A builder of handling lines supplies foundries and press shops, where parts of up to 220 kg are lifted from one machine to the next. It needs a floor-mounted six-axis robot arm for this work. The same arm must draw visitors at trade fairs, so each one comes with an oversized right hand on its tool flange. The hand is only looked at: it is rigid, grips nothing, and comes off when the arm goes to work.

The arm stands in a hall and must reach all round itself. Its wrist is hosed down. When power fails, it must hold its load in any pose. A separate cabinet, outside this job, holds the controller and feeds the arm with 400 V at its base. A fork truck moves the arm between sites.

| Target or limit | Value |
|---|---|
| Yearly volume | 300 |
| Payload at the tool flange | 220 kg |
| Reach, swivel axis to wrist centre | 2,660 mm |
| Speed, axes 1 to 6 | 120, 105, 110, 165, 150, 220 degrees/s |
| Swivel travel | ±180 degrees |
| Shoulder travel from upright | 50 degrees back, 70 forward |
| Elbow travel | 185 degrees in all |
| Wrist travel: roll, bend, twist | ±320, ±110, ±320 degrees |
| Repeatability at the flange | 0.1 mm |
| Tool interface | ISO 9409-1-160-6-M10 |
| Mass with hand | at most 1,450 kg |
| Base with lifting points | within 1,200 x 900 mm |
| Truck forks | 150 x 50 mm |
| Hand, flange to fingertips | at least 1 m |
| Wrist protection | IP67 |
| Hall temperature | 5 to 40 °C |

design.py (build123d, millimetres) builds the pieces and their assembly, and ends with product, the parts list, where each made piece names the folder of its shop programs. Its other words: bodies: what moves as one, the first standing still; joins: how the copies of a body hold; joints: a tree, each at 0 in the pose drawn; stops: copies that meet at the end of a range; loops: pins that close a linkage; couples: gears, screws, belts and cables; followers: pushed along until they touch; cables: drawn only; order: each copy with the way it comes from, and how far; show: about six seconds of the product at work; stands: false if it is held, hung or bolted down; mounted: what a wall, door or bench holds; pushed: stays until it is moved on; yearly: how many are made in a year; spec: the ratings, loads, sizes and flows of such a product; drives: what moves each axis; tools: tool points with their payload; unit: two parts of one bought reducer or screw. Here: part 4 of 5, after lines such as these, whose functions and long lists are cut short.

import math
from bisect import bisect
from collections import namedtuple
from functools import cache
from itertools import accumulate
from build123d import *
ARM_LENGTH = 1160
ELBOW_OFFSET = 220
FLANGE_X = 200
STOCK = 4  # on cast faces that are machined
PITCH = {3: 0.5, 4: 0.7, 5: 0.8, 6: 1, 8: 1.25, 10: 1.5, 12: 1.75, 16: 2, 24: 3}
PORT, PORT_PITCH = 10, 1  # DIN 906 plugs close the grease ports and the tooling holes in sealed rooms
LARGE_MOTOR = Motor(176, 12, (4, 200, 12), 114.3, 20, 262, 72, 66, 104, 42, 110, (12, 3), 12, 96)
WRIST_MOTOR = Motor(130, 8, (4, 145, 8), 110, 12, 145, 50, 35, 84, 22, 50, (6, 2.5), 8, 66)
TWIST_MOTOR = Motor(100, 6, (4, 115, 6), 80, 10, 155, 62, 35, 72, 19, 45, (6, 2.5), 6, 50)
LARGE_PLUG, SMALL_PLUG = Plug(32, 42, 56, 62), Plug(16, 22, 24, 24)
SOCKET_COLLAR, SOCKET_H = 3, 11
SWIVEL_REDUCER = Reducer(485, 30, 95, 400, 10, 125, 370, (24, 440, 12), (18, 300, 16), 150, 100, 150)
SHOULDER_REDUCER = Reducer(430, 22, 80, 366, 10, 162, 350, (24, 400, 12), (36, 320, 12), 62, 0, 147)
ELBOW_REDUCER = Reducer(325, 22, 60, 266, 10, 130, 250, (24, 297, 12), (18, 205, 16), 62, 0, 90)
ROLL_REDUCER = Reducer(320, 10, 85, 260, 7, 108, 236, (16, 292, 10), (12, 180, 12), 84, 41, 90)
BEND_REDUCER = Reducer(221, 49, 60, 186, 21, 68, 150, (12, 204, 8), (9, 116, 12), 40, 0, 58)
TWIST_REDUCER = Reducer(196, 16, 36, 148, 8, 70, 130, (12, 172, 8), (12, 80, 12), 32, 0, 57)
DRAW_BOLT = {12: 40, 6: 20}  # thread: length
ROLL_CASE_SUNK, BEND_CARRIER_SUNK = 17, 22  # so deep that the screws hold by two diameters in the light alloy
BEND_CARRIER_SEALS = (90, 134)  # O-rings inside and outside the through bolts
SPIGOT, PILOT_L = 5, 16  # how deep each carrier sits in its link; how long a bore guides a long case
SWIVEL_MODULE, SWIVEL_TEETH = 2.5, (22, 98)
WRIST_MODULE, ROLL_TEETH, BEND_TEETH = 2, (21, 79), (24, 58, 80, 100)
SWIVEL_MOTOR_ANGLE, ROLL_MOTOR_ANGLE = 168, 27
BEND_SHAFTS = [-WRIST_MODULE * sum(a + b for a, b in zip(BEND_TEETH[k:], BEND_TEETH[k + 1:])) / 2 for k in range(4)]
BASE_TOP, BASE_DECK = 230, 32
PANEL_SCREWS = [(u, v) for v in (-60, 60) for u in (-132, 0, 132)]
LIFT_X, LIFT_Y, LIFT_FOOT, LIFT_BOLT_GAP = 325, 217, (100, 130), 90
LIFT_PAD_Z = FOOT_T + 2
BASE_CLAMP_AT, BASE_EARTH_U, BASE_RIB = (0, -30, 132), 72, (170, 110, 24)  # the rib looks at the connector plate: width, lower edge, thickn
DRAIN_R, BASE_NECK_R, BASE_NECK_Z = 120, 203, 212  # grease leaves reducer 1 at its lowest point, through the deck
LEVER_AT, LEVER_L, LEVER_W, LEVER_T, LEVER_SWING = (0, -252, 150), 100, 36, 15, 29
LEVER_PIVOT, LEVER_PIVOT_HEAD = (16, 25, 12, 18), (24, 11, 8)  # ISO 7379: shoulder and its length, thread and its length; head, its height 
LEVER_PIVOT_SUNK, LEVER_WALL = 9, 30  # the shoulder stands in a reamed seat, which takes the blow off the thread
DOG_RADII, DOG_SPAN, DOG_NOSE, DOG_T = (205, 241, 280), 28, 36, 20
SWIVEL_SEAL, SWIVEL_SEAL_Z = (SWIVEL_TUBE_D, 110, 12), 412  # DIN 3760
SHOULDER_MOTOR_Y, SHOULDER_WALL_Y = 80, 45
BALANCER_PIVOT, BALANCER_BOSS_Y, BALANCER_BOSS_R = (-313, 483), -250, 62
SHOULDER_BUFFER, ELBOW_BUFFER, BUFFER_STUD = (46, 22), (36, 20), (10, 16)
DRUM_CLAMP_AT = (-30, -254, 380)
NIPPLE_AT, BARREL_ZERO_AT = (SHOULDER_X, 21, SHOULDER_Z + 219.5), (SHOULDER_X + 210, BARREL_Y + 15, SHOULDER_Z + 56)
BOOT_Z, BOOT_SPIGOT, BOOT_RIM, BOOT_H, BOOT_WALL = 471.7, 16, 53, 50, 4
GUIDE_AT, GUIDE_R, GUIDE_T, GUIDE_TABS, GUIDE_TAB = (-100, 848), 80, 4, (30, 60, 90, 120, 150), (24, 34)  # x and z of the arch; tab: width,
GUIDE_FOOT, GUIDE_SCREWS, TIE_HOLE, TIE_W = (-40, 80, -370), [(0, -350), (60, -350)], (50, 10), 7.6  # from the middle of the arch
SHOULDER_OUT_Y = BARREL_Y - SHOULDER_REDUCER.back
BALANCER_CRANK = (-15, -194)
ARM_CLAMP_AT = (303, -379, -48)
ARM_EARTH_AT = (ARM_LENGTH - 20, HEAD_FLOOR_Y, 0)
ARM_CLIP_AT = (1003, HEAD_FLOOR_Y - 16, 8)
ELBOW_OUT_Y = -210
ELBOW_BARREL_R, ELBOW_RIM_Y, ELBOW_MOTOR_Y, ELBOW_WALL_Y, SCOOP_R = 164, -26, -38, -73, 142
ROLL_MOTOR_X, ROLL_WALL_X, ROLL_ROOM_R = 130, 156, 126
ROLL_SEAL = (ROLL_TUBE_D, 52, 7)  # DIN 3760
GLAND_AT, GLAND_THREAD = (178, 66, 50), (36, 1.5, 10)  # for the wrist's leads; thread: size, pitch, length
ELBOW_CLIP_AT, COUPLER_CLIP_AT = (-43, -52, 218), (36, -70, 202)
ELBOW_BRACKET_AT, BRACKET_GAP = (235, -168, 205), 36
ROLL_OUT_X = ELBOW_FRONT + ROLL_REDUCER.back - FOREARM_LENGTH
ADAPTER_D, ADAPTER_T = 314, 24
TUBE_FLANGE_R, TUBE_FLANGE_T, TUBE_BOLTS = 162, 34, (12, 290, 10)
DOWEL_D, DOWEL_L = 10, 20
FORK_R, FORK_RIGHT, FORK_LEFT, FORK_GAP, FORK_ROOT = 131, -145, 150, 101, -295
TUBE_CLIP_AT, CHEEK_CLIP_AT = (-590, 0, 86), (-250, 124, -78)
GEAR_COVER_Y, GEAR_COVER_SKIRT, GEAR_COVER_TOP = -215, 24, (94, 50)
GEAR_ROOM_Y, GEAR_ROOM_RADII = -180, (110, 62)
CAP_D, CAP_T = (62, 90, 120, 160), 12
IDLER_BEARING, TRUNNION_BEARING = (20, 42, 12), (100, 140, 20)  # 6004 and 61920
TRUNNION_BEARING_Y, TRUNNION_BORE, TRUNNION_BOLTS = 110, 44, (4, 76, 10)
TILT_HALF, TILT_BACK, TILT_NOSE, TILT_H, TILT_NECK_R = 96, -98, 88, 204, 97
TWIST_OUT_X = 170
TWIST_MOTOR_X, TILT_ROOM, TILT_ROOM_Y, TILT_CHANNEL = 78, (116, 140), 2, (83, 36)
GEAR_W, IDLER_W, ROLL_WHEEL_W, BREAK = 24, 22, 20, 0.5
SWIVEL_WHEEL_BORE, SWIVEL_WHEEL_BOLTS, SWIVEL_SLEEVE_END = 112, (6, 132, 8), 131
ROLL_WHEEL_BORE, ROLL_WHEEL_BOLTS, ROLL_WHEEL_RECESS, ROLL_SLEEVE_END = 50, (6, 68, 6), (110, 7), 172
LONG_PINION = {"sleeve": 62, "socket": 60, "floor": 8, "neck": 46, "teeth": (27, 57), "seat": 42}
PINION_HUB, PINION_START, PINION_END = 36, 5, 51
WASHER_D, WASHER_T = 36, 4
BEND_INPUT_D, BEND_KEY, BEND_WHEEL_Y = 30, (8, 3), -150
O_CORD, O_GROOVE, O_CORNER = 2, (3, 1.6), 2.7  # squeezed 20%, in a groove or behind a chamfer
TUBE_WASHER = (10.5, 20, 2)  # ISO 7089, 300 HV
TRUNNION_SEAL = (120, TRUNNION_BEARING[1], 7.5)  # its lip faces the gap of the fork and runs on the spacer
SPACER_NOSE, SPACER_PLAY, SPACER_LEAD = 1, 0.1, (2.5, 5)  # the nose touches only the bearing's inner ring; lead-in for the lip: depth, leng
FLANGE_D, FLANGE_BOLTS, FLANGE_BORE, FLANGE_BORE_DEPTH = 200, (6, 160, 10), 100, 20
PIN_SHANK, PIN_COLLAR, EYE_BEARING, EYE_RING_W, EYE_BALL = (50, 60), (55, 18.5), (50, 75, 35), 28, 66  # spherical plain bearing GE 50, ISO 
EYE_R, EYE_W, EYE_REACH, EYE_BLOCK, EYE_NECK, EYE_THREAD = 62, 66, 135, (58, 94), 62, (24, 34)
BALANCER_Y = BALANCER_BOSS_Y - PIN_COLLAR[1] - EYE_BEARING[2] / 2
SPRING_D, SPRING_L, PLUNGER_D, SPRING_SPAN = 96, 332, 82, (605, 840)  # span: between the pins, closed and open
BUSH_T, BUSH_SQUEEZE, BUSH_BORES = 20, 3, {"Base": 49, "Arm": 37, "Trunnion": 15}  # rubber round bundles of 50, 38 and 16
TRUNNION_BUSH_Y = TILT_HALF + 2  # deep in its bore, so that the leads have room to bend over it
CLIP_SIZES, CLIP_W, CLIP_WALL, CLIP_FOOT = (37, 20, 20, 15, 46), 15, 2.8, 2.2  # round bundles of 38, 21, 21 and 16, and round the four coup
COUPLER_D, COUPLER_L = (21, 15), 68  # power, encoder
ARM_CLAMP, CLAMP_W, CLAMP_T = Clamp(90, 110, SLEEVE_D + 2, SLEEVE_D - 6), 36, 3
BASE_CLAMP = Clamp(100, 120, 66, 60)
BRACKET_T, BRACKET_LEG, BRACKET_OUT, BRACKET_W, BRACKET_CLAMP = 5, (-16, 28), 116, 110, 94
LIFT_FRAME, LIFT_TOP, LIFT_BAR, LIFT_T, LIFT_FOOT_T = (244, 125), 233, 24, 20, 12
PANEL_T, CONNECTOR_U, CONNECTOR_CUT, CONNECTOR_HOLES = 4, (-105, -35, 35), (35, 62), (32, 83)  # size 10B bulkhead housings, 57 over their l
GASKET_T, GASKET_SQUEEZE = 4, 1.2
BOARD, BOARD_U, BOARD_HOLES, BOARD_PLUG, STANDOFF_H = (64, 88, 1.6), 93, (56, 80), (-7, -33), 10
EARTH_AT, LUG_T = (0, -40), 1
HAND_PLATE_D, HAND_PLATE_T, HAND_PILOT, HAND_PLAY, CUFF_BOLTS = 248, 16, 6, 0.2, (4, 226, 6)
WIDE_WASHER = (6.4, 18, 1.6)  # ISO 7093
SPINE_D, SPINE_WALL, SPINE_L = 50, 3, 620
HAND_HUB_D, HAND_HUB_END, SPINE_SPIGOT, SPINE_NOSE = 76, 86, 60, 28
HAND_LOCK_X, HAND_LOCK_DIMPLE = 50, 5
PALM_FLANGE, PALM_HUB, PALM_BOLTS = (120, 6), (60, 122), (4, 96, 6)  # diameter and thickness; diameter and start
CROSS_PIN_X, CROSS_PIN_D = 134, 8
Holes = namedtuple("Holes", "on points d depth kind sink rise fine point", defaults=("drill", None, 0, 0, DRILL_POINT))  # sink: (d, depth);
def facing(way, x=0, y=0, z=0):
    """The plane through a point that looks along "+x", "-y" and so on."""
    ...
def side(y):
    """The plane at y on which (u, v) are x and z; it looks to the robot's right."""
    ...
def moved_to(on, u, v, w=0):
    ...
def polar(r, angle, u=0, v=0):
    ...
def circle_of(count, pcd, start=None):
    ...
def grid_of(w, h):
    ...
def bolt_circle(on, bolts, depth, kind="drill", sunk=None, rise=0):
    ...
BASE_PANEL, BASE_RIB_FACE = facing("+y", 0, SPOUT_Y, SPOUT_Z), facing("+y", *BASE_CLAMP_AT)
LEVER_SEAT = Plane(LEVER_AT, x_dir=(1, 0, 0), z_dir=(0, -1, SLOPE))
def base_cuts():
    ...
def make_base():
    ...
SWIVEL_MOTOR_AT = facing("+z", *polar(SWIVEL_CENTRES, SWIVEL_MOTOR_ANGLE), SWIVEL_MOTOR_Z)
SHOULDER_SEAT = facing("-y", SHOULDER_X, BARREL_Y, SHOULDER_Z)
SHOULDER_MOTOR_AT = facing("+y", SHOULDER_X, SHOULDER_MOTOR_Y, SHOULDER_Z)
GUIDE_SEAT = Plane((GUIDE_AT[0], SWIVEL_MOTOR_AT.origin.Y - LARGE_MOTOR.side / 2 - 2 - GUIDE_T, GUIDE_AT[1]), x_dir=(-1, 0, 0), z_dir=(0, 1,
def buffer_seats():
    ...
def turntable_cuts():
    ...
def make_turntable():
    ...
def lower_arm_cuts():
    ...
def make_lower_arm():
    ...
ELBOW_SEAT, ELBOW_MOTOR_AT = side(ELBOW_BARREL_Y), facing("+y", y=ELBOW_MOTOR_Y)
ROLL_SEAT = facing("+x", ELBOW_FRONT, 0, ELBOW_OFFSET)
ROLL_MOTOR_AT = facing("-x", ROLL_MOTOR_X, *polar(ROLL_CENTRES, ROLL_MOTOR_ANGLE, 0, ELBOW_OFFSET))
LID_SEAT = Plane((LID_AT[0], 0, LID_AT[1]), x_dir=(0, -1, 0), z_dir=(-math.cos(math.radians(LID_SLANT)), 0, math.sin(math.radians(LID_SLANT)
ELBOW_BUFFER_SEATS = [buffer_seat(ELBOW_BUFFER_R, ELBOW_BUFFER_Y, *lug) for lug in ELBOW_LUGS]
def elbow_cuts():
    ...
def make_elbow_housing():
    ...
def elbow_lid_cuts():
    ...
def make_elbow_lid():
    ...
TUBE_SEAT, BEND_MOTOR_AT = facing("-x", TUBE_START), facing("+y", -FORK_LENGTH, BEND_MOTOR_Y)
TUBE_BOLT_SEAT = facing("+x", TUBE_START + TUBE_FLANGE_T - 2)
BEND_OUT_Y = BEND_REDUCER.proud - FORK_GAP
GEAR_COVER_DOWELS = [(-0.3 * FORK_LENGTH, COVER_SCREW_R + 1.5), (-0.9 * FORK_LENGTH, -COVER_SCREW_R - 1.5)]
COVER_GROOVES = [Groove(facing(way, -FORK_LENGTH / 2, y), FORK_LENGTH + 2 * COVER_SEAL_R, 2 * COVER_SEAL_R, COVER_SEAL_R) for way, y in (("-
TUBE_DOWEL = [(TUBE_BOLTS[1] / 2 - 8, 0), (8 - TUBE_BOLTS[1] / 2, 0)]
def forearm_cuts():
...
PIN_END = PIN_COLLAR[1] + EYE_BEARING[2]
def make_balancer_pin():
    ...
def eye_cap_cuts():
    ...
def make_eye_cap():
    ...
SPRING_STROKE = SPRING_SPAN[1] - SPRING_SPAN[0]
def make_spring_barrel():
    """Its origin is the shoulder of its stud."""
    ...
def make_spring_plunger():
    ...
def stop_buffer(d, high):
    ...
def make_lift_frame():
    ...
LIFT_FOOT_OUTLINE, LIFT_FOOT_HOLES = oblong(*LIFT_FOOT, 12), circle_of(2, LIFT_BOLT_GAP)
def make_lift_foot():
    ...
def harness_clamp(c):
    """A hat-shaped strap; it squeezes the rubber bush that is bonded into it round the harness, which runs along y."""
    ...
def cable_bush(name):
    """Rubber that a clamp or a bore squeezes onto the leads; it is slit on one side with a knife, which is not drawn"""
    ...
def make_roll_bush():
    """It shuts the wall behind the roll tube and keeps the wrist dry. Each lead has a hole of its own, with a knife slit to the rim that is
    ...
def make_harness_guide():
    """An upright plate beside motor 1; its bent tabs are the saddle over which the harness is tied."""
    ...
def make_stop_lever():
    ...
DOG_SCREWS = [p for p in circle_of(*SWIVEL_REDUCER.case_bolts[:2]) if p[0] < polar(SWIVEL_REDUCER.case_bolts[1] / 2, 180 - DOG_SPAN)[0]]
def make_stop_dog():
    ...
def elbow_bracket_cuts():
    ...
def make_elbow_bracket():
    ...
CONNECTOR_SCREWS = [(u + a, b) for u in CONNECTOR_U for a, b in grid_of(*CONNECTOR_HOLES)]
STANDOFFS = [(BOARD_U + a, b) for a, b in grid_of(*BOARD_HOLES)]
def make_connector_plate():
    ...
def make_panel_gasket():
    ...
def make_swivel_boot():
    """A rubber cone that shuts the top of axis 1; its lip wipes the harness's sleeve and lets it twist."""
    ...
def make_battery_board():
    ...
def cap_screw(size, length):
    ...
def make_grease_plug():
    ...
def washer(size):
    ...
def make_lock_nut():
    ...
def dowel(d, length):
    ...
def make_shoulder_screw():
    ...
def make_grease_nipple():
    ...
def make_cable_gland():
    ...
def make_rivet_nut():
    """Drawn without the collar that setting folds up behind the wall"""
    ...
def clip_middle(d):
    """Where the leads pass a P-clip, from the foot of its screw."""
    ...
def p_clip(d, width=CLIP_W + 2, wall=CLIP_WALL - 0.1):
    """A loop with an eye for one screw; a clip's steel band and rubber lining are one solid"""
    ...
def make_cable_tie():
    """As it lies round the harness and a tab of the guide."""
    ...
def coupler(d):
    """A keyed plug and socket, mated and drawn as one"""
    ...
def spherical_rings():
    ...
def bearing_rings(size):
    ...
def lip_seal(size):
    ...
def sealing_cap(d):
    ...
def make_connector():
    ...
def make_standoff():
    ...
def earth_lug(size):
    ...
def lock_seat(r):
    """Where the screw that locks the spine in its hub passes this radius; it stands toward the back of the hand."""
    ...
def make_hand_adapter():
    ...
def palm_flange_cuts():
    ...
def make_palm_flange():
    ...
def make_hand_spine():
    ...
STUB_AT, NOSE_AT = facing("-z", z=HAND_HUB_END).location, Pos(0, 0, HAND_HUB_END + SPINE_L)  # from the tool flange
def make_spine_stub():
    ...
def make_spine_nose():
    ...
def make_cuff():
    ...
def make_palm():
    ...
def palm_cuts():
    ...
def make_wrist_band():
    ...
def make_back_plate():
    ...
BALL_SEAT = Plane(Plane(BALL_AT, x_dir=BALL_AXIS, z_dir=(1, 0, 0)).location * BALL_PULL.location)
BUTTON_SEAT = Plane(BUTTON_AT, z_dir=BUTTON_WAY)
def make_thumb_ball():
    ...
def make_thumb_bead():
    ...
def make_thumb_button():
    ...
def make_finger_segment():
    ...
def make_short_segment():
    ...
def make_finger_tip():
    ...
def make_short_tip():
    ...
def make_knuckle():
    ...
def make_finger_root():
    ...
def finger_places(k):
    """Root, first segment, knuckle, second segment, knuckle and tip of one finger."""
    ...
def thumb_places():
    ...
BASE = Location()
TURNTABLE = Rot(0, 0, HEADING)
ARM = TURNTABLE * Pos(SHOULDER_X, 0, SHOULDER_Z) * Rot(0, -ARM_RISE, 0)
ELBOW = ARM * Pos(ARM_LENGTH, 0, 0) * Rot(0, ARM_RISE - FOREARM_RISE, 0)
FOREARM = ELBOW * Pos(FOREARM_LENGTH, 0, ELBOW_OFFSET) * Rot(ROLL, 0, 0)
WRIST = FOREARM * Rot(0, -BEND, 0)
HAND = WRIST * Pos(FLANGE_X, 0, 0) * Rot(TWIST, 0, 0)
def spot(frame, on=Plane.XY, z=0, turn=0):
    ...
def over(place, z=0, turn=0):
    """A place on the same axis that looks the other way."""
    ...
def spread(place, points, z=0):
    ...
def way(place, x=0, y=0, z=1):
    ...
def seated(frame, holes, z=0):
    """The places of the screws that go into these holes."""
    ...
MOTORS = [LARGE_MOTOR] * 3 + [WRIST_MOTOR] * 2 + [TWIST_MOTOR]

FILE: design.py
MOTOR_AT = [over(spot(TURNTABLE, SWIVEL_MOTOR_AT), turn=180), over(spot(TURNTABLE, SHOULDER_MOTOR_AT), turn=180), over(spot(ELBOW, ELBOW_MOTOR_AT)),
            over(spot(ELBOW, ROLL_MOTOR_AT), turn=180), over(spot(FOREARM, BEND_MOTOR_AT), turn=180), over(spot(WRIST, TWIST_MOTOR_AT))]
ROTOR_AT = [place * Rot(0, 0, turn) for place, turn in zip(MOTOR_AT, (180 / SWIVEL_TEETH[0] - SWIVEL_MOTOR_ANGLE, 0, 0, 180 / ROLL_TEETH[0] + ROLL_MOTOR_ANGLE, 180 / BEND_TEETH[0], 0))]
REDUCERS = [SWIVEL_REDUCER, SHOULDER_REDUCER, ELBOW_REDUCER, ROLL_REDUCER, BEND_REDUCER, TWIST_REDUCER]
SUN_DRIVEN = (1, 2, 5)  # the reducers whose input gear sits on the motor's shaft
CASE_AT = [spot(TURNTABLE, facing("-z", z=BASE_TOP - SPIGOT)), spot(TURNTABLE, SHOULDER_SEAT, SHOULDER_REDUCER.back), spot(ELBOW, side(ELBOW_OUT_Y)),
           spot(ELBOW, ROLL_SEAT, ROLL_REDUCER.back), spot(FOREARM, facing("+y", y=BEND_OUT_Y)), spot(WRIST, facing("+x", TWIST_OUT_X))]
CARRIER_AT = [spot(BASE, facing("-z", z=BASE_TOP - SPIGOT)), spot(ARM, side(SHOULDER_OUT_Y)), spot(ARM, facing("-y", ARM_LENGTH, ELBOW_OUT_Y)),
              spot(FOREARM, facing("+x", ROLL_OUT_X)), spot(WRIST, facing("+y", y=BEND_OUT_Y)), spot(HAND, facing("+x", TWIST_OUT_X - FLANGE_X))]
INPUT_AT = [place * Rot(0, 0, turn) for place, turn in zip(CASE_AT, (-SWIVEL_MOTOR_ANGLE, 180, 0, ROLL_MOTOR_ANGLE, 0, 0))]
SWIVEL_WHEEL, ROLL_WHEEL, BEND_WHEEL = over(INPUT_AT[0], -SWIVEL_SLEEVE_END), over(INPUT_AT[3], -ROLL_SLEEVE_END), spot(FOREARM, side(BEND_WHEEL_Y))
GEAR_COVER, CABLE_COVER, LID, HOOD = spot(FOREARM, side(FORK_RIGHT)), spot(FOREARM, facing("+y", y=FORK_LEFT)), spot(ELBOW, LID_SEAT), spot(WRIST, HOOD_SEAT)
IDLER_AT = spread(GEAR_COVER, [(x, 0) for x in BEND_SHAFTS[1:3]])
IDLER_BEARING_AT = [place * Pos(0, 0, z) for place in IDLER_AT for z in (-IDLER_BEARING[2], FORK_RIGHT - GEAR_ROOM_Y)]
ADAPTER, TOOL_FLANGE = CARRIER_AT[3] * Pos(0, 0, -SPIGOT), spot(HAND, facing("+x"))
TRUNNION, TRUNNION_SEAT = spot(WRIST, facing("+y", y=TILT_HALF)), spot(FOREARM, facing("+y", y=TRUNNION_BEARING_Y))
POWER_PLUG_AT = [spot(place, sockets(m)[0], turn=turn) for place, m, turn in zip(MOTOR_AT, MOTORS, (0, 0, 0, -90, 0, 0))]
ENCODER_PLUG_AT = [spot(place, sockets(m)[1], turn=turn) for place, m, turn in zip(MOTOR_AT, MOTORS, (90, 90, -90, -90, 90, -90))]

PIN_AT = [spot(TURNTABLE, facing("-y", BALANCER_PIVOT[0], BALANCER_BOSS_Y, BALANCER_PIVOT[1])), spot(ARM, facing("-y", BALANCER_CRANK[0], BALANCER_BOSS_Y, BALANCER_CRANK[1]))]
BALANCER_LINE = PIN_AT[1].position - PIN_AT[0].position
EYE_AT = [Plane((pin * Pos(0, 0, BALANCER_BOSS_Y - BALANCER_Y)).position, x_dir=BALANCER_LINE * s, z_dir=way(pin)).location for pin, s in zip(PIN_AT, (1, -1))]

LIFT_AT = [Pos(x, y, LIFT_PAD_Z) * Rot(0, 0, 0 if x > 0 else 180) for x, y in grid_of(2 * LIFT_X, 2 * LIFT_Y)]
BRACKET = spot(ELBOW, facing("-y", *ELBOW_BRACKET_AT))
CLAMP_AT = [spot(TURNTABLE, facing("-y", *DRUM_CLAMP_AT), turn=90), spot(ARM, facing("-y", *ARM_CLAMP_AT), turn=90), spot(BRACKET, elbow_bracket_cuts()["clamp screws"].on),
            spot(BASE, BASE_RIB_FACE)]
CLAMP_SIZES = [ARM_CLAMP] * 3 + [BASE_CLAMP]
BUSH_AT = [spot(place, facing("-y", 0, BUSH_T / 2, c.high / 2)) for place, c in zip(CLAMP_AT, CLAMP_SIZES)] + [spot(WRIST, facing("+y", y=TRUNNION_BUSH_Y))]
ROLL_BUSH = spot(ELBOW, facing("+x", ROLL_MOTOR_X + STOCK, 0, ELBOW_OFFSET))
CLIP_AT = [spot(ARM, facing("-y", *ARM_CLIP_AT), turn=90), spot(ELBOW, facing("-x", *ELBOW_CLIP_AT), turn=-90), spot(FOREARM, facing("-x", *TUBE_CLIP_AT), turn=-90),
           spot(FOREARM, facing("+y", *CHEEK_CLIP_AT), turn=90), spot(ELBOW, facing("-y", *COUPLER_CLIP_AT), turn=-90)]
COUPLER_AT = [spot(CLIP_AT[4] * clip_middle(CLIP_SIZES[4]), moved_to(facing("+y"), *polar((CLIP_SIZES[4] - COUPLER_D[k % 2]) / 2, 90 * k)), -COUPLER_L / 2) for k in range(4)]
GUIDE, GLAND = spot(TURNTABLE, GUIDE_SEAT), spot(ELBOW, facing("-z", *GLAND_AT))
LEVER = spot(BASE, LEVER_SEAT, (LEVER_PIVOT[1] - LEVER_PIVOT_SUNK - LEVER_T) / 2, -LEVER_SWING)
DOG = TURNTABLE * Pos(0, 0, BASE_TOP - SPIGOT + SWIVEL_REDUCER.front - DOG_T)
BUFFER_AT = {"Stop": [spot(TURNTABLE, seat) for seat in buffer_seats()], "Elbow": [spot(ELBOW, seat) for seat in ELBOW_BUFFER_SEATS]}
FRAME_LUGS = [spot(BASE, moved_to(BASE_RIB_FACE, BASE_EARTH_U, 0), turn=90), spot(ARM, facing("-y", *ARM_EARTH_AT), turn=180)]
PANEL = spot(BASE, BASE_PANEL, GASKET_T - GASKET_SQUEEZE)
BOARD_AT, EARTH_LUG = over(PANEL * Pos(BOARD_U, 0, 0), -STANDOFF_H), over(PANEL * Pos(*EARTH_AT, 0), turn=180)
FINGER_AT, THUMB_PLACES = [[HAND * place for place in finger_places(k)] for k in range(4)], [HAND * place for place in thumb_places()]

GREASE_PLUGS = {"drum": [place for name in ("drum ports", "core vents") for place in seated(TURNTABLE, turntable_cuts()[name])],
                "shoulder": seated(TURNTABLE, turntable_cuts()["barrel ports"]),
                "elbow": seated(ELBOW, elbow_cuts()["barrel ports"]), "roll": seated(ELBOW, elbow_cuts()["wall ports"]),
                "side": seated(ELBOW, elbow_cuts()["side port"]), "bend": seated(GEAR_COVER, gear_cover_cuts()["ports"]),
                "fork": seated(FOREARM, forearm_cuts()["test ports"]), "cheek": seated(FOREARM, forearm_cuts()["tooling holes"]),
                "twist": seated(WRIST, bend_housing_cuts()["ports"]), **{f"neck {k + 1}": [spot(WRIST, on)] for k, on in enumerate(NECK_PORTS)},
                "drain": seated(BASE, base_cuts()["drain port"])}
TUBE_WASHER_AT = spread(spot(FOREARM, TUBE_BOLT_SEAT), circle_of(*TUBE_BOLTS[:2]))
DOWELS = {"tube": spread(ADAPTER, TUBE_DOWEL, ADAPTER_T - DOWEL_L / 2), "cover": spread(GEAR_COVER, GEAR_COVER_DOWELS, -DOWEL_L / 2), "flange": spread(TOOL_FLANGE, FLANGE_DOWEL, -DOWEL_L / 2),
          **{f"carrier {k + 1}": [place * Pos(g.pin, 0, -DOWEL_L / 2)] for k, (place, g) in enumerate(zip(CARRIER_AT, REDUCERS))}}

LINKS = ["base", "turntable", "lower arm", "elbow", "forearm", "wrist", "hand"]
DRIVE_LINK = ["turntable", "turntable", "elbow", "elbow", "forearm", "wrist"]  # which link carries each motor and reducer case
CARRIER_LINK = ["base", "lower arm", "lower arm", "forearm", "wrist", "hand"]
CLAMP_LINK, CLIP_LINK = ["turntable", "lower arm", "elbow", "base"], ["lower arm", "elbow", "forearm", "forearm", "elbow"]
Screws = namedtuple("Screws", "link size length places")
SCREWS = {  # class 10.9, set in a compound that locks and seals their threads, which is not drawn
    "carrier 1": Screws("base", 16, 50, seated(BASE, base_cuts()["carrier bolts"])),
    "carrier 2": Screws("lower arm", 12, 90, seated(ARM, lower_arm_cuts()["hub bolts"])),
    "carrier 3": Screws("lower arm", 16, 60, seated(ARM, lower_arm_cuts()["head bolts"])),
    "carrier 4": Screws("forearm", 12, 40, seated(ADAPTER, roll_adapter_cuts()["carrier bolts"])),
    "carrier 5": Screws("wrist", 12, 70, spread(over(CARRIER_AT[4], BEND_CARRIER_SUNK - BEND_REDUCER.length), circle_of(*BEND_REDUCER.out_bolts[:2]))),
    "carrier 6": Screws("hand", 12, 30, seated(TOOL_FLANGE, tool_flange_cuts()["carrier bolts"])),
    **{f"case {k + 1}": Screws(DRIVE_LINK[k], g.case_bolts[2], length, spread(over(CASE_AT[k], -g.back) if g is BEND_REDUCER else CASE_AT[k] * Pos(0, 0, -g.front - sunk),
                                                                           [p for p in circle_of(*g.case_bolts[:2]) if p not in DOG_SCREWS]))
       for k, (g, length, sunk) in enumerate(zip(REDUCERS, (90, 80, 65, 80, 30, 40), (0, 0, 0, ROLL_CASE_SUNK, 0, 0)))},
    "dog": Screws("turntable", 12, 110, spread(over(DOG), DOG_SCREWS)),
    **{f"motor {k + 1}": Screws(DRIVE_LINK[k], m.bolts[2], {12: 40, 8: 25, 6: 20}[m.bolts[2]], spread(over(MOTOR_AT[k], -m.flange), circle_of(*m.bolts[:2]))) for k, m in enumerate(MOTORS)},
    "swivel wheel": Screws("swivel gear", 8, 40, seated(SWIVEL_WHEEL, swivel_wheel_cuts()["bolts"])),
    "roll wheel": Screws("roll gear", 6, 30, seated(ROLL_WHEEL, roll_wheel_cuts()["bolts"])),
    "pinion 1": Screws("rotor 1", 12, 65, [ROTOR_AT[0] * Pos(0, 0, LARGE_MOTOR.reach + LONG_PINION["seat"])]),
    "pinion 4": Screws("rotor 4", 8, 20, [ROTOR_AT[3] * Pos(0, 0, PINION_END + WASHER_T)]),
    "pinion 5": Screws("rotor 5", 8, 20, [ROTOR_AT[4] * Pos(0, 0, PINION_END + WASHER_T)]),
    **{f"pinion {k + 1}": Screws(f"rotor {k + 1}", m.screw, DRAW_BOLT[m.screw], [ROTOR_AT[k] * Pos(0, 0, m.reach + draw_bolt_grip(m))]) for k, m in enumerate(MOTORS) if k in SUN_DRIVEN},
    "bend wheel": Screws("bend gear", 8, 20, [BEND_WHEEL * Pos(0, 0, IDLER_W + WASHER_T)]),
    "tube": Screws("forearm", 10, 55, [place * Pos(0, 0, TUBE_WASHER[2]) for place in TUBE_WASHER_AT]),
    "trunnion": Screws("wrist", 10, 45, seated(TRUNNION, trunnion_cuts()["bolts"])),
    "lid": Screws("elbow", 6, 20, seated(LID, elbow_lid_cuts()["screws"])),
    "gear cover": Screws("forearm", 6, 30, seated(GEAR_COVER, gear_cover_cuts()["screws"])),
    "cable cover": Screws("forearm", 6, 16, seated(CABLE_COVER, cable_cover_cuts()["screws"])),
    "hood": Screws("wrist", 6, 20, seated(HOOD, motor_hood_cuts()["screws"])),
    "hand": Screws("hand", 10, 30, spread(TOOL_FLANGE, circle_of(*FLANGE_BOLTS[:2]), HAND_PLATE_T)),
    "hand lock": Screws("hand", 8, 20, [spot(TOOL_FLANGE, lock_seat(SPINE_D / 2 - HAND_LOCK_DIMPLE - 0.4), 20)]),  # its tip bears in the dimple's cone
    "cuff": Screws("hand", 6, 16, spread(over(TOOL_FLANGE), circle_of(*CUFF_BOLTS[:2]), WIDE_WASHER[2])),
    "palm": Screws("hand", 6, 30, seated(TOOL_FLANGE, palm_flange_cuts()["screws"])),
    **{f"eye cap {k + 1}": Screws(LINKS[k + 1], 8, 35, seated(pin * Pos(0, 0, PIN_END), eye_cap_cuts()["screws"])) for k, pin in enumerate(PIN_AT)},
    **{f"clamp {k + 1}": Screws(link, 6, 16, spread(CLAMP_AT[k], circle_of(2, CLAMP_SIZES[k].gap, 0), CLAMP_T)) for k, link in enumerate(CLAMP_LINK)},
    **{f"clip {k + 1}": Screws(link, 6, 16, [CLIP_AT[k] * Pos(0, 0, CLIP_FOOT)]) for k, link in enumerate(CLIP_LINK)},
    "guide": Screws("turntable", 8, 20, [over(place) for place in spread(GUIDE, GUIDE_SCREWS)]),
    **{f"{link} earth": Screws(link, 6, 10, [lug * Pos(0, 0, LUG_T)]) for link, lug in zip(("base", "lower arm"), FRAME_LUGS)},
    "bracket": Screws("elbow", 6, 16, spread(BRACKET, circle_of(2, BRACKET_GAP), BRACKET_T)),
    "lift": Screws("base", 16, 30, [place for foot in LIFT_AT for place in spread(foot, LIFT_FOOT_HOLES, LIFT_FOOT_T)]),
    "panel": Screws("base", 6, 20, spread(PANEL, PANEL_SCREWS, PANEL_T)),
    "connectors": Screws("base", 4, 8, spread(PANEL, CONNECTOR_SCREWS, PANEL_T + 4)),
    "earth": Screws("base", 4, 5, [EARTH_LUG * Pos(0, 0, LUG_T)]),
    "board": Screws("base", 3, 6, spread(BOARD_AT, grid_of(*BOARD_HOLES), BOARD[2]))}


def copies(piece, places):
    return [place * piece for place in places]


def screws(size, length):
    return copies(cap_screw(size, length), [place for s in SCREWS.values() if (s.size, s.length) == (size, length) for place in s.places])


if __name__ == "__main__":
    idler_rings, trunnion_rings, eye_rings, eye = bearing_rings(IDLER_BEARING), bearing_rings(TRUNNION_BEARING), spherical_rings(), make_balancer_eye()
    assembly = Compound(children=[
        BASE * make_base(),  # Base-1
        TURNTABLE * make_turntable(),  # Turntable-1
        ARM * make_lower_arm(),  # Lower arm-1
        ELBOW * make_elbow_housing(),  # Elbow housing-1
        LID * make_elbow_lid(),  # Elbow lid-1
        ADAPTER * make_roll_adapter(),  # Roll adapter-1
        FOREARM * make_forearm(),  # Forearm-1
        GEAR_COVER * make_gear_cover(),  # Gear cover-1
        CABLE_COVER * make_cable_cover(),  # Cable cover-1
        WRIST * make_bend_housing(),  # Bend housing-1

        HOOD * make_motor_hood(),  # Motor hood-1
        TRUNNION * make_trunnion(),  # Trunnion-1
        TRUNNION * make_trunnion_spacer(),  # Trunnion spacer-1
        TOOL_FLANGE * make_tool_flange(),  # Tool flange-1
        *copies(motor_stator(LARGE_MOTOR), MOTOR_AT[:3]),  # Large motor stator
        *copies(motor_rotor(LARGE_MOTOR), ROTOR_AT[:3]),  # Large motor rotor
        *copies(motor_brake(LARGE_MOTOR), MOTOR_AT[:3]),  # Large motor brake
        *copies(motor_encoder(LARGE_MOTOR), MOTOR_AT[:3]),  # Large motor encoder
        *copies(motor_stator(WRIST_MOTOR), MOTOR_AT[3:5]),  # Wrist motor stator
        *copies(motor_rotor(WRIST_MOTOR), ROTOR_AT[3:5]),  # Wrist motor rotor
        *copies(motor_brake(WRIST_MOTOR), MOTOR_AT[3:5]),  # Wrist motor brake
        *copies(motor_encoder(WRIST_MOTOR), MOTOR_AT[3:5]),  # Wrist motor encoder
        MOTOR_AT[5] * motor_stator(TWIST_MOTOR),  # Twist motor stator-1
        ROTOR_AT[5] * motor_rotor(TWIST_MOTOR),  # Twist motor rotor-1
        MOTOR_AT[5] * motor_brake(TWIST_MOTOR),  # Twist motor brake-1
        MOTOR_AT[5] * motor_encoder(TWIST_MOTOR),  # Twist motor encoder-1
        *copies(o_ring(LARGE_MOTOR.pilot + 2), MOTOR_AT[:3]),  # Large motor O-ring
        *copies(o_ring(WRIST_MOTOR.pilot + 2), MOTOR_AT[3:5]),  # Wrist motor O-ring
        MOTOR_AT[5] * o_ring(TWIST_MOTOR.pilot + 2),  # Twist motor O-ring-1
        *copies(angled_plug(LARGE_PLUG), POWER_PLUG_AT[:3]),  # Large power plug
        *copies(angled_plug(SMALL_PLUG), POWER_PLUG_AT[3:]),  # Small power plug
        *copies(angled_plug(SMALL_PLUG), ENCODER_PLUG_AT),  # Encoder plug
        CASE_AT[0] * reducer_case(SWIVEL_REDUCER),  # Swivel reducer case-1
        CARRIER_AT[0] * reducer_carrier(SWIVEL_REDUCER),  # Swivel reducer carrier-1
        spot(CASE_AT[0], reducer_seat(SWIVEL_REDUCER)) * o_ring(SWIVEL_REDUCER.pilot),  # Swivel reducer O-ring-1
        CASE_AT[1] * reducer_case(SHOULDER_REDUCER),  # Shoulder reducer case-1
        CARRIER_AT[1] * reducer_carrier(SHOULDER_REDUCER),  # Shoulder reducer carrier-1
        spot(CASE_AT[1], reducer_seat(SHOULDER_REDUCER)) * o_ring(SHOULDER_REDUCER.pilot),  # Shoulder reducer O-ring-1
        CASE_AT[2] * reducer_case(ELBOW_REDUCER),  # Elbow reducer case-1
        CARRIER_AT[2] * reducer_carrier(ELBOW_REDUCER),  # Elbow reducer carrier-1
        spot(CASE_AT[2], reducer_seat(ELBOW_REDUCER)) * o_ring(ELBOW_REDUCER.pilot),  # Elbow reducer O-ring-1
        CASE_AT[3] * reducer_case(ROLL_REDUCER),  # Roll reducer case-1
        CARRIER_AT[3] * reducer_carrier(ROLL_REDUCER),  # Roll reducer carrier-1
        spot(CASE_AT[3], reducer_seat(ROLL_REDUCER)) * o_ring(ROLL_REDUCER.pilot),  # Roll reducer O-ring-1
        CASE_AT[4] * reducer_case(BEND_REDUCER),  # Bend reducer case-1
        CARRIER_AT[4] * reducer_carrier(BEND_REDUCER),  # Bend reducer carrier-1
        spot(CASE_AT[4], reducer_seat(BEND_REDUCER)) * o_ring(BEND_REDUCER.pilot),  # Bend reducer O-ring-1
        CASE_AT[5] * reducer_case(TWIST_REDUCER),  # Twist reducer case-1
        CARRIER_AT[5] * reducer_carrier(TWIST_REDUCER),  # Twist reducer carrier-1
        spot(CASE_AT[5], reducer_seat(TWIST_REDUCER)) * o_ring(TWIST_REDUCER.pilot),  # Twist reducer O-ring-1
        INPUT_AT[0] * hollow_input(SWIVEL_REDUCER, SWIVEL_SLEEVE_END, SWIVEL_WHEEL_BORE, SWIVEL_WHEEL_BOLTS),  # Swivel reducer input-1
        INPUT_AT[1] * input_gear(SHOULDER_REDUCER, LARGE_MOTOR, SHOULDER_MOTOR_Y - SHOULDER_OUT_Y),  # Shoulder reducer input-1
        INPUT_AT[2] * input_gear(ELBOW_REDUCER, LARGE_MOTOR, ELBOW_MOTOR_Y - ELBOW_OUT_Y),  # Elbow reducer input-1
        INPUT_AT[3] * hollow_input(ROLL_REDUCER, ROLL_SLEEVE_END, ROLL_WHEEL_BORE, ROLL_WHEEL_BOLTS),  # Roll reducer input-1
        INPUT_AT[4] * make_bend_input(),  # Bend reducer input-1
        INPUT_AT[5] * input_gear(TWIST_REDUCER, TWIST_MOTOR, TWIST_OUT_X - TWIST_MOTOR_X),  # Twist reducer input-1
        SWIVEL_WHEEL * make_swivel_wheel(),  # Swivel wheel-1
        ROTOR_AT[0] * Pos(0, 0, LARGE_MOTOR.reach) * make_swivel_pinion(),  # Swivel pinion-1
        ROLL_WHEEL * make_roll_wheel(),  # Roll wheel-1
        ROTOR_AT[3] * wrist_pinion(ROLL_TEETH[0]),  # Roll pinion-1
        ROTOR_AT[4] * wrist_pinion(BEND_TEETH[0]),  # Bend pinion-1
        IDLER_AT[0] * Pos(0, 0, FORK_RIGHT - BEND_WHEEL_Y) * make_small_idler(),  # Small idler gear-1
        IDLER_AT[1] * Pos(0, 0, FORK_RIGHT - BEND_WHEEL_Y) * Rot(0, 0, 180 / BEND_TEETH[2]) * make_large_idler(),  # Large idler gear-1
        BEND_WHEEL * make_bend_wheel(),  # Bend wheel-1
        *copies(make_end_washer(), [ROTOR_AT[3] * Pos(0, 0, PINION_END), ROTOR_AT[4] * Pos(0, 0, PINION_END), BEND_WHEEL * Pos(0, 0, IDLER_W)]),  # End washer
        *copies(make_idler_shaft(), IDLER_AT),  # Idler shaft
        *copies(idler_rings[0], IDLER_BEARING_AT),  # Idler bearing inner
        *copies(idler_rings[1], IDLER_BEARING_AT),  # Idler bearing outer
        TRUNNION_SEAT * trunnion_rings[0],  # Trunnion bearing inner-1
        TRUNNION_SEAT * trunnion_rings[1],  # Trunnion bearing outer-1
        GEAR_COVER * Pos(BEND_SHAFTS[0], 0, FORK_RIGHT - GEAR_COVER_Y) * sealing_cap(CAP_D[0]),  # Sealing cap 62-1
        GEAR_COVER * Pos(BEND_SHAFTS[1], 0, FORK_RIGHT - GEAR_COVER_Y) * sealing_cap(CAP_D[1]),  # Sealing cap 90-1
        GEAR_COVER * Pos(BEND_SHAFTS[2], 0, FORK_RIGHT - GEAR_COVER_Y) * sealing_cap(CAP_D[2]),  # Sealing cap 120-1
        GEAR_COVER * Pos(BEND_SHAFTS[3], 0, FORK_RIGHT - GEAR_COVER_Y) * sealing_cap(CAP_D[3]),  # Sealing cap 160-1
        Pos(0, 0, BASE_TOP - SPIGOT - 22) * make_swivel_tube(),  # Swivel tube-1
        CARRIER_AT[3] * make_roll_tube(),  # Roll tube-1
        spot(TURNTABLE, turntable_cuts()["seal seat"].on, -SWIVEL_SEAL[2]) * lip_seal(SWIVEL_SEAL),  # Swivel seal-1
        spot(ELBOW, elbow_cuts()["seal seat"].on, -ROLL_SEAL[2]) * lip_seal(ROLL_SEAL),  # Roll seal-1
        over(TRUNNION_SEAT, -SPACER_NOSE) * lip_seal(TRUNNION_SEAL),  # Trunnion seal-1
        TRUNNION * corner_ring(TRUNNION_BEARING[0]),  # Trunnion O-ring-1
        CARRIER_AT[0] * o_ring(SWIVEL_REDUCER.bore + 4),  # Base O-ring-1
        CARRIER_AT[0] * Pos(-DRAIN_R, 0) * o_ring(PORT + 2),  # Drain O-ring-1
        CARRIER_AT[4] * o_ring(BEND_CARRIER_SEALS[0]),  # Inner carrier O-ring-1
        CARRIER_AT[4] * o_ring(BEND_CARRIER_SEALS[1]),  # Outer carrier O-ring-1
        *copies(cover_ring(COVER_GROOVES[0]), [spot(FOREARM, groove.on) for groove in COVER_GROOVES]),  # Cover O-ring
        HOOD * cover_ring(HOOD_GROOVE),  # Hood O-ring-1
        *copies(washer(TUBE_WASHER), TUBE_WASHER_AT),  # Tube washer
        *copies(make_grease_plug(), sum(GREASE_PLUGS.values(), [])),  # Grease plug
        TURNTABLE * Pos(*NIPPLE_AT) * make_grease_nipple(),  # Grease nipple-1
        *copies(dowel(DOWEL_D, DOWEL_L), sum(DOWELS.values(), [])),  # Dowel
        *copies(stop_buffer(*SHOULDER_BUFFER), BUFFER_AT["Stop"]),  # Stop buffer
        *copies(stop_buffer(*ELBOW_BUFFER), BUFFER_AT["Elbow"]),  # Elbow buffer
        DOG * make_stop_dog(),  # Stop dog-1
        LEVER * make_stop_lever(),  # Stop lever-1
        spot(BASE, LEVER_SEAT, -LEVER_PIVOT_SUNK) * make_shoulder_screw(),  # Shoulder screw-1
        *copies(make_balancer_pin(), PIN_AT),  # Balancer pin
        EYE_AT[0] * eye,  # Rear eye-1
        EYE_AT[1] * eye,  # Front eye-1
        spot(EYE_AT[0], facing("+x", EYE_REACH)) * make_spring_plunger(),  # Balancer plunger-1
        spot(EYE_AT[1], facing("+x", EYE_REACH)) * make_spring_barrel(),  # Balancer barrel-1
        *copies(eye_rings[0], [pin * Pos(0, 0, PIN_COLLAR[1]) for pin in PIN_AT]),  # Eye bearing inner
        *copies(eye_rings[1], [pin * Pos(0, 0, PIN_COLLAR[1]) for pin in PIN_AT]),  # Eye bearing outer
        *copies(make_eye_cap(), [pin * Pos(0, 0, PIN_END) for pin in PIN_AT]),  # Eye cap
        *copies(make_lift_foot(), LIFT_AT),  # Lift foot
        *copies(make_lift_frame(), [spot(foot, facing("-y", 0, LIFT_T / 2, LIFT_FOOT_T)) for foot in LIFT_AT]),  # Lift frame
        *copies(harness_clamp(ARM_CLAMP), CLAMP_AT[:3]),  # Harness clamp
        CLAMP_AT[3] * harness_clamp(BASE_CLAMP),  # Base clamp-1
        *copies(cable_bush("Arm"), BUSH_AT[:3]),  # Arm bush
        BUSH_AT[3] * cable_bush("Base"),  # Base bush-1
        BUSH_AT[4] * cable_bush("Trunnion"),  # Trunnion bush-1
        ROLL_BUSH * make_roll_bush(),  # Roll bush-1
        CLIP_AT[0] * p_clip(CLIP_SIZES[0]),  # Large clip-1
        *copies(p_clip(CLIP_SIZES[1]), CLIP_AT[1:3]),  # Medium clip
        CLIP_AT[3] * p_clip(CLIP_SIZES[3]),  # Small clip-1
        CLIP_AT[4] * p_clip(CLIP_SIZES[4], TIE_W, 1.8),  # Coupler tie-1
        GUIDE * make_harness_guide(),  # Harness guide-1
        *copies(make_cable_tie(), [spot(GUIDE * Rot(0, 0, angle), side(TIE_W / 2)) for angle in GUIDE_TABS[::2]]),  # Cable tie
        TURNTABLE * Pos(0, 0, BOOT_Z) * make_swivel_boot(),  # Swivel boot-1
        GLAND * make_cable_gland(),  # Cable gland-1
        *copies(coupler(COUPLER_D[0]), COUPLER_AT[::2]),  # Power coupler
        *copies(coupler(COUPLER_D[1]), COUPLER_AT[1::2]),  # Encoder coupler
        BRACKET * make_elbow_bracket(),  # Elbow bracket-1
        PANEL * make_connector_plate(),  # Connector plate-1
        spot(BASE, BASE_PANEL, -GASKET_SQUEEZE / 2) * make_panel_gasket(),  # Panel gasket-1
        *copies(make_connector(), spread(PANEL, [(u, 0) for u in CONNECTOR_U[:2]], PANEL_T)),  # Power connector
        PANEL * Pos(CONNECTOR_U[2], 0, PANEL_T) * make_connector(),  # Signal connector-1
        EARTH_LUG * earth_lug(4),  # Earth lug-1
        *copies(earth_lug(6), FRAME_LUGS),  # Frame earth lug
        *copies(make_lock_nut(), spread(over(CLAMP_AT[2], -BRACKET_T), circle_of(2, ARM_CLAMP.gap, 0))),  # Lock nut
        *copies(make_standoff(), [over(place) for place in spread(PANEL, STANDOFFS)]),  # Standoff
        BOARD_AT * make_battery_board(),  # Battery board-1
        TOOL_FLANGE * make_hand_adapter(),  # Hand adapter-1
        TOOL_FLANGE * Pos(0, 0, HAND_HUB_END) * make_hand_spine(),  # Hand spine-1
        TOOL_FLANGE * STUB_AT * make_spine_stub(),  # Spine stub-1
        TOOL_FLANGE * NOSE_AT * make_spine_nose(),  # Spine nose-1
        TOOL_FLANGE * make_palm_flange(),  # Palm flange-1
        spot(TOOL_FLANGE, facing("+y", 0, -PALM_HUB[0] / 2, CROSS_PIN_X)) * dowel(CROSS_PIN_D, PALM_HUB[0]),  # Cross pin-1
        *copies(make_rivet_nut(), seated(HAND, palm_cuts()["rivet nuts"])),  # Rivet nut
        HAND * make_cuff(),  # Cuff-1
        *copies(washer(WIDE_WASHER), spread(over(TOOL_FLANGE), circle_of(*CUFF_BOLTS[:2]))),  # Wide washer
        HAND * make_wrist_band(),  # Wrist band-1
        HAND * make_palm(),  # Palm-1
        HAND * make_back_plate(),  # Back plate-1
        spot(HAND, BALL_SEAT) * make_thumb_ball(),  # Thumb ball-1
        spot(HAND, BALL_SEAT) * make_thumb_bead(),  # Thumb bead-1
        spot(HAND, BUTTON_SEAT) * make_thumb_button(),  # Thumb button-1
        *copies(make_finger_root(), [finger[0] for finger in FINGER_AT] + THUMB_PLACES[:1]),  # Finger root
        *copies(make_short_segment(), FINGER_AT[0][1:4:2]),  # Short segment
        *copies(make_finger_segment(), [place for finger in FINGER_AT[1:] for place in finger[1:4:2]] + THUMB_PLACES[1:2]),  # Finger segment
        *copies(make_knuckle(), [place for finger in FINGER_AT for place in finger[2:5:2]] + THUMB_PLACES[2:3]),  # Knuckle
        *copies(make_short_tip(), [FINGER_AT[0][5], FINGER_AT[3][5]]),  # Short tip
        *copies(make_finger_tip(), [FINGER_AT[1][5], FINGER_AT[2][5], THUMB_PLACES[3]]),  # Finger tip
        *screws(3, 6),  # Screw M3x6
        *screws(4, 5),  # Screw M4x5
        *screws(4, 8),  # Screw M4x8
        *screws(6, 10),  # Screw M6x10
        *screws(6, 16),  # Screw M6x16
        *screws(6, 20),  # Screw M6x20
        *screws(6, 30),  # Screw M6x30
        *screws(8, 20),  # Screw M8x20
        *screws(8, 25),  # Screw M8x25
        *screws(8, 30),  # Screw M8x30
        *screws(8, 35),  # Screw M8x35
        *screws(8, 40),  # Screw M8x40
        *screws(10, 30),  # Screw M10x30
        *screws(10, 45),  # Screw M10x45
        *screws(10, 55),  # Screw M10x55
        *screws(10, 80),  # Screw M10x80
        *screws(12, 30),  # Screw M12x30
        *screws(12, 40),  # Screw M12x40
        *screws(12, 65),  # Screw M12x65
        *screws(12, 70),  # Screw M12x70
        *screws(12, 80),  # Screw M12x80
        *screws(12, 90),  # Screw M12x90
        *screws(12, 110),  # Screw M12x110
        *screws(16, 30),  # Screw M16x30
        *screws(16, 50),  # Screw M16x50
        *screws(16, 60),  # Screw M16x60
    ])


# ================================================================ names of the copies
AXES = ["swivel", "shoulder", "elbow", "roll", "bend", "twist"]


def many(piece, *numbers):
    return [f"{piece}-{k}" for k in numbers]


def numbered(sets):
    """{set: (piece, count)} gives {set: its copies' names}."""
    names, used = {}, {}
    for key, (piece, count) in sets.items():
        names[key] = many(piece, *range(used.get(piece, 0) + 1, used.get(piece, 0) + count + 1))
        used[piece] = used.get(piece, 0) + count
    return names


SCREW_NAMES = numbered({key: (f"Screw M{s.size}x{s.length}", len(s.places)) for key, s in SCREWS.items()})
PLUG_NAMES = numbered({key: ("Grease plug", len(places)) for key, places in GREASE_PLUGS.items()})
DOWEL_NAMES = numbered({key: ("Dowel", len(places)) for key, places in DOWELS.items()})
TUBE_WASHERS, RIVET_NUTS, TIES = many("Tube washer", *range(1, TUBE_BOLTS[0] + 1)), many("Rivet nut", 1, 2, 3, 4), many("Cable tie", 1, 2, 3)
CLAMPS = [*many("Harness clamp", 1, 2, 3), "Base clamp-1"]
BUSHES, CLIPS = [*many("Arm bush", 1, 2, 3), "Base bush-1"], ["Large clip-1", *many("Medium clip", 1, 2), "Small clip-1", "Coupler tie-1"]
COUPLERS, CARRIER_RINGS = many("Power coupler", 1, 2) + many("Encoder coupler", 1, 2), ["Inner carrier O-ring-1", "Outer carrier O-ring-1"]
DIGITS = [["Finger root-1", "Short segment-1", "Knuckle-1", "Short segment-2", "Knuckle-2", "Short tip-1"],
          *[[f"Finger root-{k + 1}", f"Finger segment-{2 * k - 1}", f"Knuckle-{2 * k + 1}", f"Finger segment-{2 * k}", f"Knuckle-{2 * k + 2}", tip]
            for k, tip in ((1, "Finger tip-1"), (2, "Finger tip-2"), (3, "Short tip-2"))], ["Finger root-5", "Finger segment-7", "Knuckle-9", "Finger tip-3"]]


def motor(k, part):
    return f"{('Large', 'Wrist', 'Twist')[(k > 2) + (k > 4)]} motor {part}-{(1, 2, 3, 1, 2, 1)[k]}"


def reducer(k, part):
    return f"{AXES[k].title()} reducer {part}-1"


def plugs(k):
    return [f"{'Large' if k < 3 else 'Small'} power plug-{k % 3 + 1}", f"Encoder plug-{k + 1}"]


ON_SHAFT = [["Swivel pinion-1"], [reducer(1, "input")], [reducer(2, "input")], ["Roll pinion-1", "End washer-1"], ["Bend pinion-1", "End washer-2"], [reducer(5, "input")]]


def rigid_bodies():
    bodies = {
        "base": ["Base-1"],
        "turntable": ["Turntable-1", "Swivel seal-1", "Stop buffer-1", "Stop buffer-2", "Stop dog-1", "Balancer pin-1", "Eye bearing inner-1", "Eye cap-1", "Harness guide-1", *TIES, "Swivel boot-1",
                      "Grease nipple-1", *PLUG_NAMES["drum"], *PLUG_NAMES["shoulder"]],
        "lower arm": ["Lower arm-1", "Balancer pin-2", "Eye bearing inner-2", "Eye cap-2", "Frame earth lug-2"],
        "elbow": ["Elbow housing-1", "Elbow lid-1", "Roll seal-1", "Roll bush-1", "Elbow bracket-1", *many("Elbow buffer", 1, 2), "Cable gland-1", *COUPLERS, *many("Lock nut", 1, 2),
                  *PLUG_NAMES["elbow"], *PLUG_NAMES["roll"], *PLUG_NAMES["side"]],
        "forearm": ["Forearm-1", "Roll adapter-1", "Roll tube-1", *TUBE_WASHERS, "Gear cover-1", "Cable cover-1", "Trunnion seal-1", "Trunnion bearing outer-1", *many("Idler bearing outer", 1, 2, 3, 4),
                    *[f"Sealing cap {d}-1" for d in CAP_D], *PLUG_NAMES["bend"], *PLUG_NAMES["fork"], *PLUG_NAMES["cheek"], *many("Cover O-ring", 1, 2), *DOWEL_NAMES["tube"], *DOWEL_NAMES["cover"]],
        "wrist": ["Bend housing-1", "Motor hood-1", "Trunnion-1", "Trunnion spacer-1", "Trunnion O-ring-1", "Trunnion bush-1", "Trunnion bearing inner-1", "Hood O-ring-1", *CARRIER_RINGS,
                  *PLUG_NAMES["twist"], *PLUG_NAMES["neck 1"], *PLUG_NAMES["neck 2"]],
        "hand": ["Tool flange-1", "Hand adapter-1", "Hand spine-1", "Spine stub-1", "Spine nose-1", "Palm flange-1", "Cross pin-1", *RIVET_NUTS, "Cuff-1", "Wrist band-1", "Palm-1", "Back plate-1",
                 "Thumb ball-1", "Thumb bead-1", "Thumb button-1", *sum(DIGITS, []), *DOWEL_NAMES["flange"], *many("Wide washer", 1, 2, 3, 4)],
        "stop lever": ["Stop lever-1"],
        "balancer plunger": ["Balancer plunger-1", "Rear eye-1", "Eye bearing outer-1"],
        "balancer barrel": ["Balancer barrel-1", "Front eye-1", "Eye bearing outer-2"],
        "swivel gear": [reducer(0, "input"), "Swivel wheel-1"], "roll gear": [reducer(3, "input"), "Roll wheel-1"], "bend gear": [reducer(4, "input"), "Bend wheel-1", "End washer-3"],
        "small idler": ["Idler shaft-1", "Small idler gear-1", *many("Idler bearing inner", 1, 2)], "large idler": ["Idler shaft-2", "Large idler gear-1", *many("Idler bearing inner", 3, 4)]}
    for k, link in enumerate(DRIVE_LINK):
        bodies[link] += [motor(k, part) for part in ("stator", "brake", "encoder", "O-ring")] + [reducer(k, "case"), reducer(k, "O-ring"), *plugs(k)]
        bodies[f"rotor {k + 1}"] = [motor(k, "rotor"), *ON_SHAFT[k]]
        bodies[CARRIER_LINK[k]] += [reducer(k, "carrier"), *DOWEL_NAMES[f"carrier {k + 1}"]]
    for link, name in zip(CLAMP_LINK * 2 + CLIP_LINK, CLAMPS + BUSHES + CLIPS):
        bodies[link].append(name)
    for key, s in SCREWS.items():
        bodies[s.link] += SCREW_NAMES[key]
    return bodies


# ================================================================ list of pieces
RED, BLACK = "#c8141e paint", "black paint"


def thread(on, d, depth, male=False, pitch=None):
    return {"male": male, "d": d, "pitch": pitch or PITCH[d], "from": list(on.origin), "to": list(on.origin - on.z_dir * depth)}


def tapped(*cuts):
    return [thread(moved_to(cut.on, *p), cut.d, cut.depth, pitch=cut.fine) for cut in cuts if isinstance(cut, Holes) and cut.kind == "tap" for p in cut.points]


def made(name, material, finish, cuts=None, folder=None):
    threads = tapped(*cuts.values()) if cuts else []
    return {name: {"folder": folder or name.lower().replace(" ", "_"), "material": material, "finish": finish, **({"threads": threads} if threads else {})}}


def bought(name, what, finish, grams, threads=None, material="steel"):
    return {name: {"bought": what, "finish": finish, "material": material, "grams": grams, **({"threads": threads} if threads else {})}}


def motor_pieces(name, m, rating, kg):
    what = f"AC servomotor {m.side} frame, 400 V, {rating}, with shaft seal, 24 V holding brake of 1.5 x rated torque, thermistor and absolute encoder"
    plug_thread = lambda on, plug: [thread(on.offset(SOCKET_H), plug.thread, SOCKET_H - SOCKET_COLLAR, True, 1)]
    return {**bought(f"{name} motor stator", what, BLACK, 580 * kg), **bought(f"{name} motor rotor", what, "steel", 240 * kg, [thread(Plane.XY.offset(m.reach), m.screw, 2.5 * m.screw)]),
            **bought(f"{name} motor brake", what, BLACK, 160 * kg, plug_thread(sockets(m)[0], power_plug(m))),
            **bought(f"{name} motor encoder", what, BLACK, 20 * kg, plug_thread(sockets(m)[1], SMALL_PLUG)),
            **bought(f"{name} motor O-ring", f"O-ring {m.pilot + 4:.0f} x {O_CORD}, NBR", "black rubber", 1.5, material="rubber NBR")}

def reducer_pieces(k, finish, grams, input_threads=None):
    g, name = REDUCERS[k], AXES[k].title() + " reducer"
    what = f"{'hollow ' * bool(g.bore)}cycloidal reducer {g.flange}, ratio {RATIOS[k]}, {REDUCER_NM[k]} N m, with main bearings and output seal"
    threads = None if g is BEND_REDUCER else tapped(bolt_circle(Plane.XY, g.out_bolts, 2.2 * g.out_bolts[2], "tap"))
    return {**bought(f"{name} case", what, finish, grams[0]), **bought(f"{name} carrier", what, "blackened steel", grams[1], threads), **bought(f"{name} input", what, "steel", grams[2], input_threads),
            **bought(f"{name} O-ring", f"O-ring {g.pilot + 2} x {O_CORD}, NBR", "black rubber", round(g.pilot / 80, 1), material="rubber NBR")}


RATIOS, REDUCER_NM = (33.14, 225, 159, 33.62, 41, 121), (3920, 9000, 4900, 1470, 1225, 1000)
IRON, LIGHT_CASTING, GEAR_STEEL, SHAFT_STEEL, PLATE_STEEL = "ductile iron", "aluminium A356", "case-hardening steel 16MnCr5", "alloy steel 42CrMo4", "mild steel S235"
LIGHT_BAR, STOP_STEEL = "aluminium 6061-T6", "structural steel S355"
GAS_SPRING = f"robot balancer gas spring {SPRING_D} x {SPRING_STROKE} stroke, 26 kN open and 52 kN closed, with charging valve"
